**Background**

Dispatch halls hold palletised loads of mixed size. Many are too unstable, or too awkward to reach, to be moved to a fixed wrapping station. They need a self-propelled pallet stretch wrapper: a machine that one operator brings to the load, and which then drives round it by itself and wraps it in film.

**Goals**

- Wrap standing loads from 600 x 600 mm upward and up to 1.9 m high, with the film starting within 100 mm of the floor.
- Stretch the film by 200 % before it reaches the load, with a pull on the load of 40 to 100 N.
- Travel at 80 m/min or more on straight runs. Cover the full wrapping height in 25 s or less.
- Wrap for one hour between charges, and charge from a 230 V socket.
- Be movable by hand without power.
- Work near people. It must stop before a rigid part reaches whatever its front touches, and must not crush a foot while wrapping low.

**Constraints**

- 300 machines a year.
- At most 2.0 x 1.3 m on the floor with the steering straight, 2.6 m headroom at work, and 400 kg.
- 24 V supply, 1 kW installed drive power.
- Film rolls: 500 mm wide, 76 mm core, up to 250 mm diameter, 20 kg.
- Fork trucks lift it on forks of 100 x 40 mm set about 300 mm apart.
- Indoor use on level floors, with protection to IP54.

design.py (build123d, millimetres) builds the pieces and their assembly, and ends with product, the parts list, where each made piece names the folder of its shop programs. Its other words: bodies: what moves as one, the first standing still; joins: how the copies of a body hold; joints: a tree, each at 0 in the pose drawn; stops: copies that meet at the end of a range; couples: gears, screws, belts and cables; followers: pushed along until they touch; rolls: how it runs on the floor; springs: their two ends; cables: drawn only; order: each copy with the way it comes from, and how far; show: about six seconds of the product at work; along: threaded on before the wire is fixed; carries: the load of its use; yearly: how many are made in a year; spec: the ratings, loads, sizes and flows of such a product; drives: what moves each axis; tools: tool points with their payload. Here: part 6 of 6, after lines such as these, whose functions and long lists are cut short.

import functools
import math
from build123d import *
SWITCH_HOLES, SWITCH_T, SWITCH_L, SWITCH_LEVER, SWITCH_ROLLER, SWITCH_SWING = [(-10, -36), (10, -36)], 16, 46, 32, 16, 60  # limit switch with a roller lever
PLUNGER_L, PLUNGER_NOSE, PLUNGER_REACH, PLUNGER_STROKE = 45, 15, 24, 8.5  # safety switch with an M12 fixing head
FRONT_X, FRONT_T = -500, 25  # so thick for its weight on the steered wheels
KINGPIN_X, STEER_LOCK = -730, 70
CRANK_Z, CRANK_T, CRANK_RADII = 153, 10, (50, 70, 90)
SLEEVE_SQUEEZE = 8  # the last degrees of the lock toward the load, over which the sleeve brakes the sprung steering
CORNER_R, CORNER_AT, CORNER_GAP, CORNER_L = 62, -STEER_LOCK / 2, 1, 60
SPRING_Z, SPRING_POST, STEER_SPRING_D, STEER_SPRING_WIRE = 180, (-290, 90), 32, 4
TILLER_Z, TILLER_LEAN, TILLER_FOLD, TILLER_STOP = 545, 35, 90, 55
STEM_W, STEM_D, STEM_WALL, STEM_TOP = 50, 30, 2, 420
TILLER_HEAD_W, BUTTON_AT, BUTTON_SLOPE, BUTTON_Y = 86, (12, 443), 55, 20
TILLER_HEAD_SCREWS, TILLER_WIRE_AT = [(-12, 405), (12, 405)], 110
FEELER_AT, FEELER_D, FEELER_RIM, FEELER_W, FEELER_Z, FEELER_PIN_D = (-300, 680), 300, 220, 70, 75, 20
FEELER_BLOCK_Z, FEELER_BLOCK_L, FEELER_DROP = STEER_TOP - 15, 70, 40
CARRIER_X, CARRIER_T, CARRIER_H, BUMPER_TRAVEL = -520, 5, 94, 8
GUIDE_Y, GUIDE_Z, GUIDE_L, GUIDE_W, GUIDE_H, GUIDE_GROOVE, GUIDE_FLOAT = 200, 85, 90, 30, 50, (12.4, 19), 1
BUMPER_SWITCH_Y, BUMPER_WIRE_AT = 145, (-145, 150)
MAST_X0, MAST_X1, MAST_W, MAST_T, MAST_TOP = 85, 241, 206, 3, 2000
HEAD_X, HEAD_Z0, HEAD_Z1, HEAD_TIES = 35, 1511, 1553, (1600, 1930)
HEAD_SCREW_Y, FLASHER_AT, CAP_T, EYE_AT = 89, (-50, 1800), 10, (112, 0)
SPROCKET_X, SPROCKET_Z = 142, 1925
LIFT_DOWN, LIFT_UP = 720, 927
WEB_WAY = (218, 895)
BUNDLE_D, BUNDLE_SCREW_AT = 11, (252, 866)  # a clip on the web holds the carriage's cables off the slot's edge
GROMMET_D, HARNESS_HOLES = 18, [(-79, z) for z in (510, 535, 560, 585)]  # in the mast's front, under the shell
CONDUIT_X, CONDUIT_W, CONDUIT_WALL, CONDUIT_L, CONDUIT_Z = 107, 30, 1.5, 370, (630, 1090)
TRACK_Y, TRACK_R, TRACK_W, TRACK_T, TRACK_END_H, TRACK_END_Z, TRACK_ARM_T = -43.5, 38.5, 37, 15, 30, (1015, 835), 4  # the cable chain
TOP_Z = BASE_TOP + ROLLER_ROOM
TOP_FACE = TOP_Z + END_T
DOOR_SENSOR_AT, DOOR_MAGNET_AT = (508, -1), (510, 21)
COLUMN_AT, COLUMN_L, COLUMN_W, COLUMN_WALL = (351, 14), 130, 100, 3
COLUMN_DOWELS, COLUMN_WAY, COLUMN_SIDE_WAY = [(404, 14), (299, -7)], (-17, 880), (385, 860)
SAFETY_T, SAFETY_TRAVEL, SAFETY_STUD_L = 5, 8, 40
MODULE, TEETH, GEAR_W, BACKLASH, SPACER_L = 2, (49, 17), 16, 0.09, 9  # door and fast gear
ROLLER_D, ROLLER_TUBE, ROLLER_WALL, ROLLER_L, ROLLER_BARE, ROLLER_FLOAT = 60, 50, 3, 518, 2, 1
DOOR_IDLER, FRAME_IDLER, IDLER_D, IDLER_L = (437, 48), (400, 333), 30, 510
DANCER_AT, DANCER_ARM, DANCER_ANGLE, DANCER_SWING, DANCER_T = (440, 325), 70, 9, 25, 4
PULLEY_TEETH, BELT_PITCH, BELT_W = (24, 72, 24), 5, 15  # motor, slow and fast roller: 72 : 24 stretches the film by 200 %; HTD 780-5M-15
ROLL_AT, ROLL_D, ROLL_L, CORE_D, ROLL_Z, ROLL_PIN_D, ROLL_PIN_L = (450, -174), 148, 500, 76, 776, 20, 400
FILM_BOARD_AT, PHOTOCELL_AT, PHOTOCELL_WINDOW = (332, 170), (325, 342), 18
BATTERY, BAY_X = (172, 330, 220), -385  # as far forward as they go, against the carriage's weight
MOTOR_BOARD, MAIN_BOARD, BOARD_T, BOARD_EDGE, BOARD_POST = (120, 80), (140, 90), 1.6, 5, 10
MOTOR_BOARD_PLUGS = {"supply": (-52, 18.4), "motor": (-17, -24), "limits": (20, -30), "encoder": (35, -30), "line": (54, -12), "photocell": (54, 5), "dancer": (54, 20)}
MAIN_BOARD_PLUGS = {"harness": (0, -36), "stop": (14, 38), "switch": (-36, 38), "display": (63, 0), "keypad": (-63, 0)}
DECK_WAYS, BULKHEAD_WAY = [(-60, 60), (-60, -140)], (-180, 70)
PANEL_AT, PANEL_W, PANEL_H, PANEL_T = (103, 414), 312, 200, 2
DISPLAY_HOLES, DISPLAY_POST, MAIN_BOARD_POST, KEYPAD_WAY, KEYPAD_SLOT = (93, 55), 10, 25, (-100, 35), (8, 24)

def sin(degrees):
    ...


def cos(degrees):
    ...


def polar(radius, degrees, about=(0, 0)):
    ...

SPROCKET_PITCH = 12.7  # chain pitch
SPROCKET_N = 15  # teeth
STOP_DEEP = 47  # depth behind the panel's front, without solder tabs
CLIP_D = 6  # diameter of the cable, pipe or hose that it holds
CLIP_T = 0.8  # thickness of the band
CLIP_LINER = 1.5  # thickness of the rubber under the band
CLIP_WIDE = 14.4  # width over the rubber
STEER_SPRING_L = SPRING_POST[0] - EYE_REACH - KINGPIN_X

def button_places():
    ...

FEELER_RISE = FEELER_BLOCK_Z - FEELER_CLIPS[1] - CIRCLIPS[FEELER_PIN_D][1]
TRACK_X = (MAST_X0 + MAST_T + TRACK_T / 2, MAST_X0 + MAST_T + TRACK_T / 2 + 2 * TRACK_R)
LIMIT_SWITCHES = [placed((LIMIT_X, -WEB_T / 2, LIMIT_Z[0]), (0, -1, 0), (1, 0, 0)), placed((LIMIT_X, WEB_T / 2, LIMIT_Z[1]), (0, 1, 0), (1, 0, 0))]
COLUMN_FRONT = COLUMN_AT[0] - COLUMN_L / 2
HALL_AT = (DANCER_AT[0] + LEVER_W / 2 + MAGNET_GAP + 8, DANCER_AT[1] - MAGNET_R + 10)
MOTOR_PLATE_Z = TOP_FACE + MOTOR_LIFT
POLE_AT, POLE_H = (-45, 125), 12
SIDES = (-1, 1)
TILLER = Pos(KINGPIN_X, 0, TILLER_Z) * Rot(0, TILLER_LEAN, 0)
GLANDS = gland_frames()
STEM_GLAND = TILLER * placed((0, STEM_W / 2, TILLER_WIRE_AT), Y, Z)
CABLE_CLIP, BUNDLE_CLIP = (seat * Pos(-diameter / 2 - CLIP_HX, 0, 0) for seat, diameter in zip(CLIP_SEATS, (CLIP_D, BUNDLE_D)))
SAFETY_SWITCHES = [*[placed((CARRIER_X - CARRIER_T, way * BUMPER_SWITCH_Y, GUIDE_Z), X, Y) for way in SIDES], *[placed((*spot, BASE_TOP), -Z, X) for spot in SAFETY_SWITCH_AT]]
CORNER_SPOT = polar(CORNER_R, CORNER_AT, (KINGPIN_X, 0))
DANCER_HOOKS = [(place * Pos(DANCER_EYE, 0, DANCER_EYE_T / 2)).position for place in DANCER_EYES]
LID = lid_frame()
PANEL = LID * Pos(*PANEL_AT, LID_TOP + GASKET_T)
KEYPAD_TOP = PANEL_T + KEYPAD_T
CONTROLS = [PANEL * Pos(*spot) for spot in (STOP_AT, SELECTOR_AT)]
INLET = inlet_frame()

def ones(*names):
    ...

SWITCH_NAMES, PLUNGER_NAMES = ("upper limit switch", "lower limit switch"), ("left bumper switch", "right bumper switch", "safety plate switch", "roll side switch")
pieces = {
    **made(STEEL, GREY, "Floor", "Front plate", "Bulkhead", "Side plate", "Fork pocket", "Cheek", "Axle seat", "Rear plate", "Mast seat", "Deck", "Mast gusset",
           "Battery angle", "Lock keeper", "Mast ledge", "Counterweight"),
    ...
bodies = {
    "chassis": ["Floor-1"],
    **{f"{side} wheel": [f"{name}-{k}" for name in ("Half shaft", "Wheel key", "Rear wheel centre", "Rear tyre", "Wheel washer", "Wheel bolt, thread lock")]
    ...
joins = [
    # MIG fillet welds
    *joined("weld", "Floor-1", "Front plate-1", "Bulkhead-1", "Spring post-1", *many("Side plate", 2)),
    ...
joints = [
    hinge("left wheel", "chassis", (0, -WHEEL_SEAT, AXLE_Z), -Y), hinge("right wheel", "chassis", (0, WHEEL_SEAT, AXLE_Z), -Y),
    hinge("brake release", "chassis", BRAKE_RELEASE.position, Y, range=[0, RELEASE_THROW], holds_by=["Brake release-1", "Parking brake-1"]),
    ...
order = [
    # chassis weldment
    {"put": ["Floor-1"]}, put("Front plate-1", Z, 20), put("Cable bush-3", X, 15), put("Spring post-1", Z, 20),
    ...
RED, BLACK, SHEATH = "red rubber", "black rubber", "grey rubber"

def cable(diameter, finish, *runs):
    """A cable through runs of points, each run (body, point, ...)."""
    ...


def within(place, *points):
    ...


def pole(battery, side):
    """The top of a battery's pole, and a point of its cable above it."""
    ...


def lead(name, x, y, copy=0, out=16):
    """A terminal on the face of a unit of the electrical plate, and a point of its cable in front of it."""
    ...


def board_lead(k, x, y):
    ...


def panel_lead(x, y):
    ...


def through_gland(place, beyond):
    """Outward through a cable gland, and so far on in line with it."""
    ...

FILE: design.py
def into_mast(k, aside, up, x, y, top):
    """Through a grommet, and up the conduit in a lane at x and y."""
    way, z = HARNESS_HOLES[k][0] + aside, HARNESS_HOLES[k][1] + up
    return [(20, way, z - 20), *[(MAST_X0 + depth, way, z) for depth in (-20, -4, 5)], *[(x, y, height) for height in (z + 34, CONDUIT_Z[0] + 10, top - 30, top)]]


def cable_chain(y, out=0.0):
    """The runs of a line along the cable chain, from its fixed to its moving end, so far outside its middle."""
    (near, far), bend = (TRACK_X[0] - out, TRACK_X[1] + out), 450
    loop = [(sum(TRACK_X) / 2 + (TRACK_R + out) * cos(a), y, bend + (TRACK_R + out) * sin(a)) for a in range(180, 361, 45)]
    return (("chassis", (near, y, TRACK_END_Z[0] - TRACK_END_H / 2), (near, y, bend + 40), *loop, (far, y, bend + 40)), ("lift", (far, y, TRACK_END_Z[1] - TRACK_END_H / 2)))


def carriage_cable(k, finish, terminal, *end):
    """One of the seven 4 mm chain cables, each in its own lane: up the lower conduit, and through the cable chain to the trolley."""
    y, out, lane = TRACK_Y + 4.6 * (k // 2 - 1.5), 2.2 * (-1) ** k, (108 + 4.6 * (k % 3), -75 - 4.6 * (k // 3))
    fixed, moving = (z + TRACK_END_H / 2 for z in TRACK_END_Z)
    return cable(4, finish, ("chassis", *lead("Terminal block", terminal, 12), (-25, -140 + 4 * k, 430), *into_mast(k // 4, 2.3 * (-1) ** k, 2.3 * (-1) ** (k // 2), *lane, fixed - 10),
                             (102, (lane[1] + y) / 2, fixed + 26), (TRACK_X[0] - out, y, fixed + 6), (TRACK_X[0] - out, y, fixed - 10)),
                 *cable_chain(y, out), ("lift", (TRACK_X[1] + out, y, moving), (TRACK_X[1] + out + 8, y + 1, moving + 20), *end))


def into_column(k):
    """From the cable chain out of the mast's slot, through the clip on the web, and into the column."""
    y, z = polar(3.5, 72 * k, COLUMN_WAY)
    clip = (BUNDLE_CLIP * Pos(0, 0, CLIP_T + CLIP_LINER + BUNDLE_D / 2)).position
    return [(204, -34, z), (MAST_X1 - 9, y, z), *[(clip.X + way * CLIP_WIDE / 2, clip.Y + y - COLUMN_WAY[0], z) for way in SIDES],
            *[(COLUMN_FRONT + depth, y, z) for depth in (-10, -1, 7)]]


def up_column(k):
    """Up the column in front of the film motor, and out through the motor plate's notch."""
    return [*into_column(k), *[(COLUMN_FRONT + 12, COLUMN_AT[1] - 8 + 4.4 * k, z) for z in (COLUMN_WAY[1] + 60, TOP_Z, MOTOR_PLATE_Z + 8)]]


def drive_wires(k, run):
    return cable(8, SHEATH, (run[0], *board_lead(k, *MOTOR_BOARD_PLUGS["motor"]), *run[1:]))


# Supply: two 12 V 100 Ah batteries in series, through the disconnect plug and an 80 A fuse. The charger feeds them with 12 A
# through a 20 A fuse of the terminal block; mains and earth come to it from the inlet in the shell's side.
# 24 V control, 3 A fuse: main switch, main board (5 V 0.5 A for processor, display, keypad and beeper), contactor coils and flasher.
# 24 V power, through both contactors: traction controller (70 A peak, 16 mm2), and each motor board (25 A peak, 20 A fuse, 2.5 mm2).
# On each motor board a 0.5 A fuse guards the 5 V and 12 V supplies and the sensors' 24 V (0.07 A).
# Traction motor 26 A and its spring brake 0.8 A: outputs of the traction controller, which takes its set value from the main board.
# Motor board 1: lift motor 10 A, its two-channel encoder, both limit switches, the safety plate's two switches, and the corner sensor.
# An open limit switch holds that way of the bridge off without the processor; the safety plate's switches are in series with the lower one.
# The corner sensor gives the steering's angle to the board's analogue input, and takes 24 V from the same socket. Each corner of
# any load from 600 x 600 up is a peak of 8 degrees (0.35 V) or more, and four peaks are a lap. The speed falls as the angle grows, to
# 0.5 m/s at 40 degrees; past 55 the feeler has lost the load, and the machine stops.
# Motor board 2, on the carriage: film motor (13 A rated, 7 A at work), its encoder; a plug bridges its
# limit inputs. Both boards take their orders from the main board over RS-485. The main board biases the line and ends it with
# 120 ohms, as does board 2, whose jumper is shut; board 1's stays open. On each board every lead fits one socket only.
# Stop circuit: two channels, each through its own contact of both bumper switches, the door switch and the stop button, into the
# safety relay, which compares them; each of its outputs feeds one contactor's coil. Once dropped it stays off, whatever a processor
# does, until the main switch is turned on to reset and let go; that loop runs through both contactors' mirror contacts.
# The main board reads each output, the tiller's buttons and the charger's interlock, and can only take the coils off.
# The brake's lead runs through an auxiliary contact of each contactor, so the brake closes as soon as either drops.
# Backing off: while the tiller's back button is held, the reverse relay bridges the bumper's contacts, and only these, and by wire holds
# the traction controller in reverse at creep speed; a reset then brings the contactors in. With no power the brake is released by hand.
cables = [
    # battery and power
    cable(8, BLACK, ("chassis", *pole(0, 1), (BAY_X, POLE_AT[1], 550), *pole(1, 1)[::-1])),
    cable(8, RED, ("chassis", *pole(1, -1), (-150, -110, 540), (-75, -92, 490), (-48, -92, 390), *lead("Battery plug", -30, 8)[::-1])),
    cable(8, BLACK, ("chassis", *pole(0, -1), (-470, -120, 525), (-400, -125, 535), (-150, -135, 555), (-55, -105, 500), (-40, -95, 360), *lead("Battery plug", -30, -8)[::-1])),
    cable(8, RED, ("chassis", *lead("Battery plug", 30, 8), (-52, 38, 360), (-52, 38, 425), *lead("Main fuse", 22, 0)[::-1])),
    cable(8, RED, ("chassis", *lead("Main fuse", -22, 0), (-25, -48, 440), *lead("Contactor", 13, 0)[::-1])),
    cable(8, RED, ("chassis", *lead("Contactor", -13, 0), (-15, -25, 377), *lead("Contactor", -13, 0, 1)[::-1])),
    cable(8, RED, ("chassis", *lead("Contactor", 13, 0, 1), (-18, 42, 410), *lead("Traction controller", -50, 30)[::-1])),
    cable(8, BLACK, ("chassis", *lead("Battery plug", 30, -8), (-35, 50, 325), *lead("Traction controller", -50, -30)[::-1])),
    cable(8, SHEATH, ("chassis", (-270, 225, 300), (-230, 225, 300), (-140, 268, 305), (-75, 264, 303), (-40, 230, 292), (-38, 150, 286), (-38, 40, 290), (-42, -140, 286),
                      *lead("Terminal block", -16, -12)[::-1])),
    cable(5, RED, ("chassis", *lead("Contactor", 13, 12, 1), (-5, -30, 410), (-20, -100, 360), *lead("Terminal block", 42, 12)[::-1])),
    cable(5, RED, ("chassis", *lead("Main fuse", -22, 6), (-30, -75, 440), (-25, -105, 370), *lead("Terminal block", 42, 0)[::-1])),
    cable(5, BLACK, ("chassis", *lead("Battery plug", 18, -8), (-35, -60, 312), *lead("Terminal block", 42, -12)[::-1])),
    # traction
    *[cable(8, finish, ("chassis", *lead("Traction controller", y - 30, -35), (-35, 80 + y, 312), (-56 + x, 62, 282), (-56 + x, 58, 252), (-62 + x, 20, 232),
                        (-70 + x, -45, 232), (-70 + x, -75, 214))) for finish, x, y in ((RED, -5, 10), (BLACK, 5, 35))],
    cable(5, SHEATH, ("chassis", *lead("Traction controller", 45, -35), (-15, 130, 335), (0, 60, 350), (-12, 10, 352), *lead("Contactor", -18, 14, 1)[::-1])),
    cable(5, SHEATH, ("chassis", *lead("Contactor", 0, 14, 1), (-14, -38, 392), *lead("Contactor", 0, 14)[::-1])),
    cable(5, SHEATH, ("chassis", *lead("Contactor", -18, 14), (-18, -85, 335), (-35, -118, 295), (-54, -132, 275), (-56, -136, 245), (-68, -136, 208.5))),
    cable(6, SHEATH, ("chassis", *lead("Traction controller", 45, 35), (-20, 140, 422), (4, 50, 428), (0, -60, 440), (-15, -120, 375), *lead("Terminal block", 30, 12)[::-1])),
    # stop circuit
    *[cable(6, SHEATH, ("chassis", *lead("Safety relay", x, 0), (32, 70, z), (20, -60, z), (-14, -125, 372 - 8 * k), *lead("Terminal block", 30 - 12 * k, 0)[::-1]))
      for k, (x, z) in enumerate(((-35, 462), (35, 452)))],
    cable(6, SHEATH, ("chassis", *lead("Reverse relay", -24, 0), (-20, 120, 300), (-22, 20, 298), (-28, -100, 305), *lead("Terminal block", 6, 0)[::-1])),
    cable(4, SHEATH, ("chassis", *lead("Reverse relay", 24, 0), (-30, 200, 345), *lead("Traction controller", 58, 0)[::-1])),
    *[cable(5, SHEATH, ("chassis", *lead("Contactor", -18, -14, k), (-22 + 8 * k, -85, 345), *lead("Terminal block", 30 - 12 * k, -12)[::-1])) for k in (0, 1)],
    *[cable(4, SHEATH, ("chassis", *lead("Terminal block", 6 - 8 * k, -12), (-45, -150, 295), (-62, -148 + 5 * k, 265), (-85, -170, 232), (-110, -182 + 5 * k, 160),
                        (-108, -182 + 5 * k, 92), *[(x, BULKHEAD_WAY[0] + 5 * k, BULKHEAD_WAY[1]) for x in (-128, -150)], (-300, -165, 100),
                        *[(x, BUMPER_WIRE_AT[0] - 2.3 + 4.6 * k, BUMPER_WIRE_AT[1]) for x in (FRONT_X + FRONT_T + 12, FRONT_X - 8)]),
            ("bumper", *way, *within(SAFETY_SWITCHES[k], (0, 0, -PLUNGER_L - 10), (0, 0, -PLUNGER_L))))
      for k, way in enumerate(([(-560, -146, 146), (-594, -145, 110)], [(-535, -115, 146), (-545, 60, 142), (-592, 125, 108)]))],
    # corner sensor and mains
    cable(4, SHEATH, ("chassis", *board_lead(0, *MOTOR_BOARD_PLUGS["dancer"]), (-45, -130, 430), (-40, -200, 380), (-62, -248, 325), (-115, -262, 306), (-190, -200, 312),
                      (-548, -192, 317), (-570, -165, 325), (-568, -50, 366), (-582, -16, 377), *through_gland(GLANDS[0], 4), (-676, -22, 370), (-678, -32, 330),
                      *[(*CORNER_SPOT, CRANK_Z + CRANK_T + CORNER_GAP + CORNER_L + up) for up in (25, 0)])),
    cable(7, BLACK, ("chassis", *within(INLET, (0, 0, -32), (0, 0, -50)), (-212, 245, 405), (-235, 268, 325), (-252, 275, 305), (-270, 275, 303))),
    # tiller: gripped at the shell, on the post and at the stem, with one slack loop for the steering and one beside the pivot for the fold
    cable(6, BLACK, ("chassis", *lead("Terminal block", -42, -12), (-60, -245, 310), (-115, -266, 315), (-190, -205, 320), (-548, -195, 326), (-572, -165, 334), (-576, -40, 374), (-580, -4, 380), (-592, 12, 379),
                     *through_gland(GLANDS[1], 6), (-679, 32, 389), (-678, 62, 398), (-676, 78, 422)),
          ("steering", (-678, 60, 444), (-686, 24, 450), (-693, 0, 462), *within(CABLE_CLIP, *[(0, way * CLIP_WIDE / 2, CLIP_T + CLIP_LINER + CLIP_D / 2) for way in SIDES]),
           (-690, -1, 509), (-678, 18, 522), (-674, 50, 522), (-682, 95, 532), (-688, 125, 575)),
          ("tiller", (-676, 115, 620), *through_gland(STEM_GLAND, 18)[::-1], *within(TILLER, (0, -4, TILLER_WIRE_AT + 22), (3, 0, STEM_TOP - 30), (3, -4, STEM_TOP)),
           *within(TILLER * button_places()[0], (0, 0, -15)))),
    cable(3, BLACK, ("tiller", *within(TILLER * button_places()[0], (0, 0, -15)), *within(TILLER * Pos(0, BUTTON_Y, 0) * button_places()[0], (0, 0, -21)),
                     *within(TILLER * button_places()[1], (0, 0, -15)))),
    # mast
    cable(8, SHEATH, ("chassis", *lead("Terminal block", 18, 12), (-50, -130, 375), *board_lead(0, *MOTOR_BOARD_PLUGS["supply"])[::-1])),
    drive_wires(0, ("chassis", (-45, -120, 490), *into_mast(2, 0, 0, 113, -92, 1480), (75, -55, 1570), (72, 20, 1580), (98, 54, 1598), (102, 56, SPROCKET_Z - 300))),
    cable(3, SHEATH, ("chassis", *lead("Terminal block", 24, 12), (-50, -112, 375), *board_lead(0, *MOTOR_BOARD_PLUGS["line"])[::-1])),
    cable(4, SHEATH, ("chassis", *lead("Terminal block", 12, -12), (-48, -140, 360), *board_lead(0, *MOTOR_BOARD_PLUGS["limits"])[::-1])),
    cable(3, SHEATH, ("chassis", *board_lead(0, *MOTOR_BOARD_PLUGS["encoder"]), (-45, -112, 470), *into_mast(3, -2.5, 0, 100, -90, 1480), (92, -50, 1555), (84, 20, 1570), (108, 50, 1598),
                      (112, 52, SPROCKET_Z - 300))),
    cable(4, SHEATH, ("chassis", *lead("Terminal block", 6, 12), (-20, -110, 440), *into_mast(3, 2, 0, 100, -80, 1480), (100, -70, 1740), (92, *FLASHER_AT), (HEAD_X + 35, *FLASHER_AT))),
    # the cable chain's two side bands, and what it carries
    *[cable(12, BLACK, *cable_chain(TRACK_Y + way * (TRACK_W / 2 - 5))) for way in SIDES],
    *[carriage_cable(k, finish, -4 - 3 * k, *up_column(k), (294, 50, TOP_FACE + 50 + 5 * k), (294, 95, TOP_FACE + 56 + 5 * k),
                     *board_lead(1, MOTOR_BOARD_PLUGS["supply"][0], MOTOR_BOARD_PLUGS["supply"][1] + 3.6 - 7.2 * k)[::-1]) for k, finish in enumerate((RED, BLACK))],
    carriage_cable(2, SHEATH, -10, *up_column(2), (293, 55, TOP_FACE + 66), (296, 110, TOP_FACE + 70), (320, 190, TOP_FACE + 58), *board_lead(1, *MOTOR_BOARD_PLUGS["line"])[::-1]),
    carriage_cable(3, SHEATH, -13, *up_column(3), (304, 4, TOP_FACE + 44), (330, -24, TOP_FACE + 38), (410, -28, TOP_FACE + 32), (450, -10, TOP_FACE + 10),
                   *[(DOOR_SENSOR_AT[0] - x, DOOR_SENSOR_AT[1], TOP_FACE + 7) for x in (30, 14)]),
    carriage_cable(4, SHEATH, -16, *into_column(4), (350, 5, 868), *[(COLUMN_SIDE_WAY[0] - 2.3, y, COLUMN_SIDE_WAY[1]) for y in (48, 72)], (398, 100, 846),
                   *within(SAFETY_SWITCHES[2], (-4, 0, -PLUNGER_L - 12), (-4, 0, -PLUNGER_L))),
    cable(4, SHEATH, ("lift", *within(SAFETY_SWITCHES[2], (4, 0, -PLUNGER_L), (4, 0, -PLUNGER_L - 12)), (405, 95, 846),
                      *[(COLUMN_SIDE_WAY[0] + 2.3, y, COLUMN_SIDE_WAY[1]) for y in (72, 48, -20, -40)], (384, -53, 848),
                      *within(SAFETY_SWITCHES[3], (0, 0, -PLUNGER_L - 12), (0, 0, -PLUNGER_L)))),
    carriage_cable(5, SHEATH, -19, (206, -32, 898), (210, -18, 930), *within(LIMIT_SWITCHES[0], (8, -SWITCH_L - 12, 8), (8, -SWITCH_L, 8))),
    carriage_cable(6, SHEATH, -22, (204, -30, 888), *[(WEB_WAY[0], y, WEB_WAY[1]) for y in (-10, 8)], (213, 21, 884), *within(LIMIT_SWITCHES[1], (8, -SWITCH_L - 10, 8), (8, -SWITCH_L, 8))),
    # carriage
    drive_wires(1, ("lift", (335, 118, TOP_FACE + 56), (316, 70, TOP_FACE + 58), (305, 36, TOP_FACE + 48), *[(304.5, 22, z) for z in (TOP_FACE + 20, TOP_Z - 20, 1170)], (312, 18, 1130))),
    cable(3, SHEATH, ("lift", *board_lead(1, *MOTOR_BOARD_PLUGS["encoder"]), (340, 135, TOP_FACE + 66), (318, 66, TOP_FACE + 68), (306, 22, TOP_FACE + 56),
                      *[(305, 8, z) for z in (TOP_FACE + 20, TOP_Z - 20, 1130)], (313, 12, 1105))),
    cable(4, SHEATH, ("lift", (*HALL_AT, TOP_FACE + 14), (*HALL_AT, TOP_FACE + 30), (440, 280, TOP_FACE + 50), (385, 230, TOP_FACE + 48), *board_lead(1, *MOTOR_BOARD_PLUGS["dancer"])[::-1])),
    cable(4, SHEATH, ("lift", (*PHOTOCELL_AT, TOP_FACE + 30), (*PHOTOCELL_AT, TOP_FACE + 44), (328, 290, TOP_FACE + 56), *board_lead(1, *MOTOR_BOARD_PLUGS["photocell"])[::-1])),
    # lid and panel
    cable(10, SHEATH, ("chassis", *lead("Terminal block", -20, 12), (-25, -170, 420), (-50, -80, 550), (-130, 60, 580), (-170, 135, 640)),
          ("lid", *within(LID, (105, 525, 30), (108, 515, 100)), *panel_lead(*MAIN_BOARD_PLUGS["harness"])[::-1])),
    cable(6, SHEATH, ("lid", *within(CONTROLS[0], (0, 14, KEYPAD_TOP - STOP_DEEP), (0, 16, -60)), *panel_lead(*MAIN_BOARD_PLUGS["stop"])[::-1])),
    cable(5, SHEATH, ("lid", *within(CONTROLS[1], (0, 0, KEYPAD_TOP - 40), (0, 4, -56)), *panel_lead(*MAIN_BOARD_PLUGS["switch"])[::-1])),
    cable(3, SHEATH, ("lid", *within(PANEL, (50, 35, PANEL_T - DISPLAY_POST - BOARD_T), (62, 35, -16), (86, 35, -22), (84, 35, -44)), *panel_lead(*MAIN_BOARD_PLUGS["display"])[::-1])),
    cable(0.5, SHEATH, ("lid", *within(PANEL, (*KEYPAD_WAY, PANEL_T), (*KEYPAD_WAY, -15), (-85, 35, -50)), *panel_lead(*MAIN_BOARD_PLUGS["keypad"])[::-1])),
]


def wrapping(run, steering, lift, dancer):
    def turns(diameter, stretched=True):
        return round(360 * run / math.pi / diameter / (1 if stretched else PULLEY_TEETH[1] / PULLEY_TEETH[2]))

    film = {"film motor": turns(ROLLER_D) * PULLEY_TEETH[2] / PULLEY_TEETH[0], "film roll": turns(ROLL_D, False), "door idler": -turns(IDLER_D, False),
            "frame idler": -turns(IDLER_D), "dancer roller": turns(IDLER_D)}
    return {"move": {"roll": run, "steering": steering, "lift": lift, "dancer": dancer, "feeler wheel": turns(FEELER_D), **film}, "seconds": 1.5, "steady": True}


SPROCKET_TURN = 360 / (SPROCKET_N * SPROCKET_PITCH)  # degrees for each mm of lift
product = {
    "name": "Self-propelled pallet stretch wrapper",
    "yearly": 300,
    "pieces": pieces,
    "bodies": bodies,
    "joins": joins,
    "joints": joints,
    "stops": [
        *[{"joint": "steering", "at": angle, "between": ["Stop sleeve-1", "Nose-1"]} for angle in (-STEER_LOCK, STEER_LOCK - SLEEVE_SQUEEZE)],
        {"joint": "tiller", "at": 0, "between": ["Tiller stem-1", "Tiller bar-1"]}, {"joint": "tiller", "at": TILLER_FOLD, "between": ["Tiller stem-1", "Tiller bar-2"]},
        {"joint": "feeler height", "at": -FEELER_DROP, "between": ["Feeler circlip-3", "Feeler block-1"]},
        {"joint": "feeler height", "at": FEELER_RISE, "between": ["Feeler circlip-2", "Feeler block-1"]},
        {"joint": "bumper", "at": 0, "between": ["Bumper guide-1", "Bumper guide screw, thread lock-1"]}, {"joint": "bumper", "at": BUMPER_TRAVEL, "between": ["Bumper carrier-1", "Bumper stop-1"]},
        {"joint": "safety plate", "at": 0, "between": ["Safety plate nut-1", "Base plate-1"]}, {"joint": "safety plate", "at": SAFETY_TRAVEL, "between": ["Safety plate-1", "Hinge lug-1"]},
        {"joint": "door", "at": 0, "between": ["Door-1", "Top plate-1"]},
        {"joint": "lift", "at": -LIFT_DOWN, "between": ["Trolley web-1", "Slot bridge-1"]}, {"joint": "lift", "at": LIFT_UP, "between": ["Trolley web-1", "Mast right-1"]},
        {"joint": "dancer", "at": 0, "between": ["Magnet lever-1", "Dancer stop-1"]}, {"joint": "dancer", "at": DANCER_SWING, "between": ["Magnet lever-1", "Dancer stop-2"]},
        {"joint": "lid", "at": 0, "between": ["Lid-1", "Shell-1"]},
    ],
    "couples": [
        {"follows": "lift sprocket", "drive": "lift", "ratio": SPROCKET_TURN, "between": ["Lift sprocket-1", "Chain rack-1"], "belt": "Chain-1"},
        {"follows": "idler sprocket", "drive": "lift sprocket", "between": ["Idler sprocket-1", "Lift sprocket-1"], "belt": "Chain-1"},
        {"follows": "slow roller", "drive": "film motor", "between": ["Slow pulley-1", "Motor pulley-1"], "belt": "Belt-1"},
        {"follows": "fast roller", "drive": "film motor", "between": ["Fast pulley-1", "Motor pulley-1"], "belt": "Belt-1"},
        {"follows": "door roller", "drive": "fast roller", "ratio": -TEETH[1] / TEETH[0], "between": ["Door gear-1", "Fast gear-1"]},
    ],

    "springs": [
        {"copy": "Steering spring-1", "from": ["steering", (KINGPIN_X, SPRING_POST[1], SPRING_Z)], "to": ["chassis", (KINGPIN_X + STEER_SPRING_L, SPRING_POST[1], SPRING_Z)]},
        *[{"copy": f"Bumper spring-{k}", "from": ["bumper", (CARRIER_X, way * GUIDE_Y, GUIDE_Z)], "to": ["chassis", (FRONT_X, way * GUIDE_Y, GUIDE_Z)]} for k, way in zip((1, 2), SIDES)],
        {"copy": "Dancer spring-1", "from": ["lift", tuple(DANCER_HOOKS[0])], "to": ["dancer", tuple(DANCER_HOOKS[1])]},
    ],
    "followers": [
        *[{"joint": name, "between": [f"Switch lever-{k}", f"Limit bracket-{k}"], "toward": -1} for k, name in enumerate(SWITCH_NAMES, 1)],
        *[{"joint": name, "between": [f"Safety plunger-{k}", cam], "toward": -1} for k, (name, cam) in enumerate(zip(PLUNGER_NAMES, ones("Front plate", "Front plate", "Safety plate", "Safety plate")), 1)],
    ],
    "rolls": {"along": [-1, 0, 0], "wheels": [["left wheel", "Rear tyre-1"], ["right wheel", "Rear tyre-2"], ["left front wheel", "Front tread-1"], ["right front wheel", "Front tread-2"]]},
    "drives": [
        # the motor's 1.6 N m x 25 x 0.85, shared by the differential; the brake holds 4 N m at the motor
        {"joint": "left wheel", "by": ["Transaxle-1", "Half shaft-1"], "rated": 17, "peak": 40, "speed": 720, "brake": True},
        {"joint": "right wheel", "by": ["Transaxle-1", "Half shaft-2"], "rated": 17, "peak": 40, "speed": 720, "brake": True},
        # 0.68 N m x 100 x 0.42 on a sprocket of radius 30.5; the worm holds the load
        {"joint": "lift", "by": ["Lift gearmotor-1", "Lift shaft-1"], "rated": 930, "peak": 1400, "speed": 88},
        {"joint": "film motor", "by": ["Film gearmotor-1", "Film motor shaft-1"], "rated": 4.4, "peak": 8.4, "speed": 3000},
    ],
    # Raised with a full roll, the steered wheels keep 750 N, and lift at 2.1 m/s2. The drive's peak gives 1.7; the brake gives 2.1, so reverse is at creep speed only.
    "tools": [{"on": "Lower cone-1", "at": (*ROLL_AT, ROLL_Z), "payload_kg": 20}],
    "carries": [{"on": ["Lower cone-1"], "newtons": 200}],
    "cables": cables,
    "order": order,
    "show": [
        {"move": {"lift": -700, "steering": 20}, "seconds": 1.5},
        wrapping(500, 0, -300, 18), wrapping(900, 45, 300, 8), wrapping(1400, 0, 910, 20),
        {"move": {"lift": 0, "dancer": 0}, "seconds": 1},
    ],
    "spec": {"size": [1765, 1165, None], "grams": 330000, "volts": 24, "watts": 1000},
}
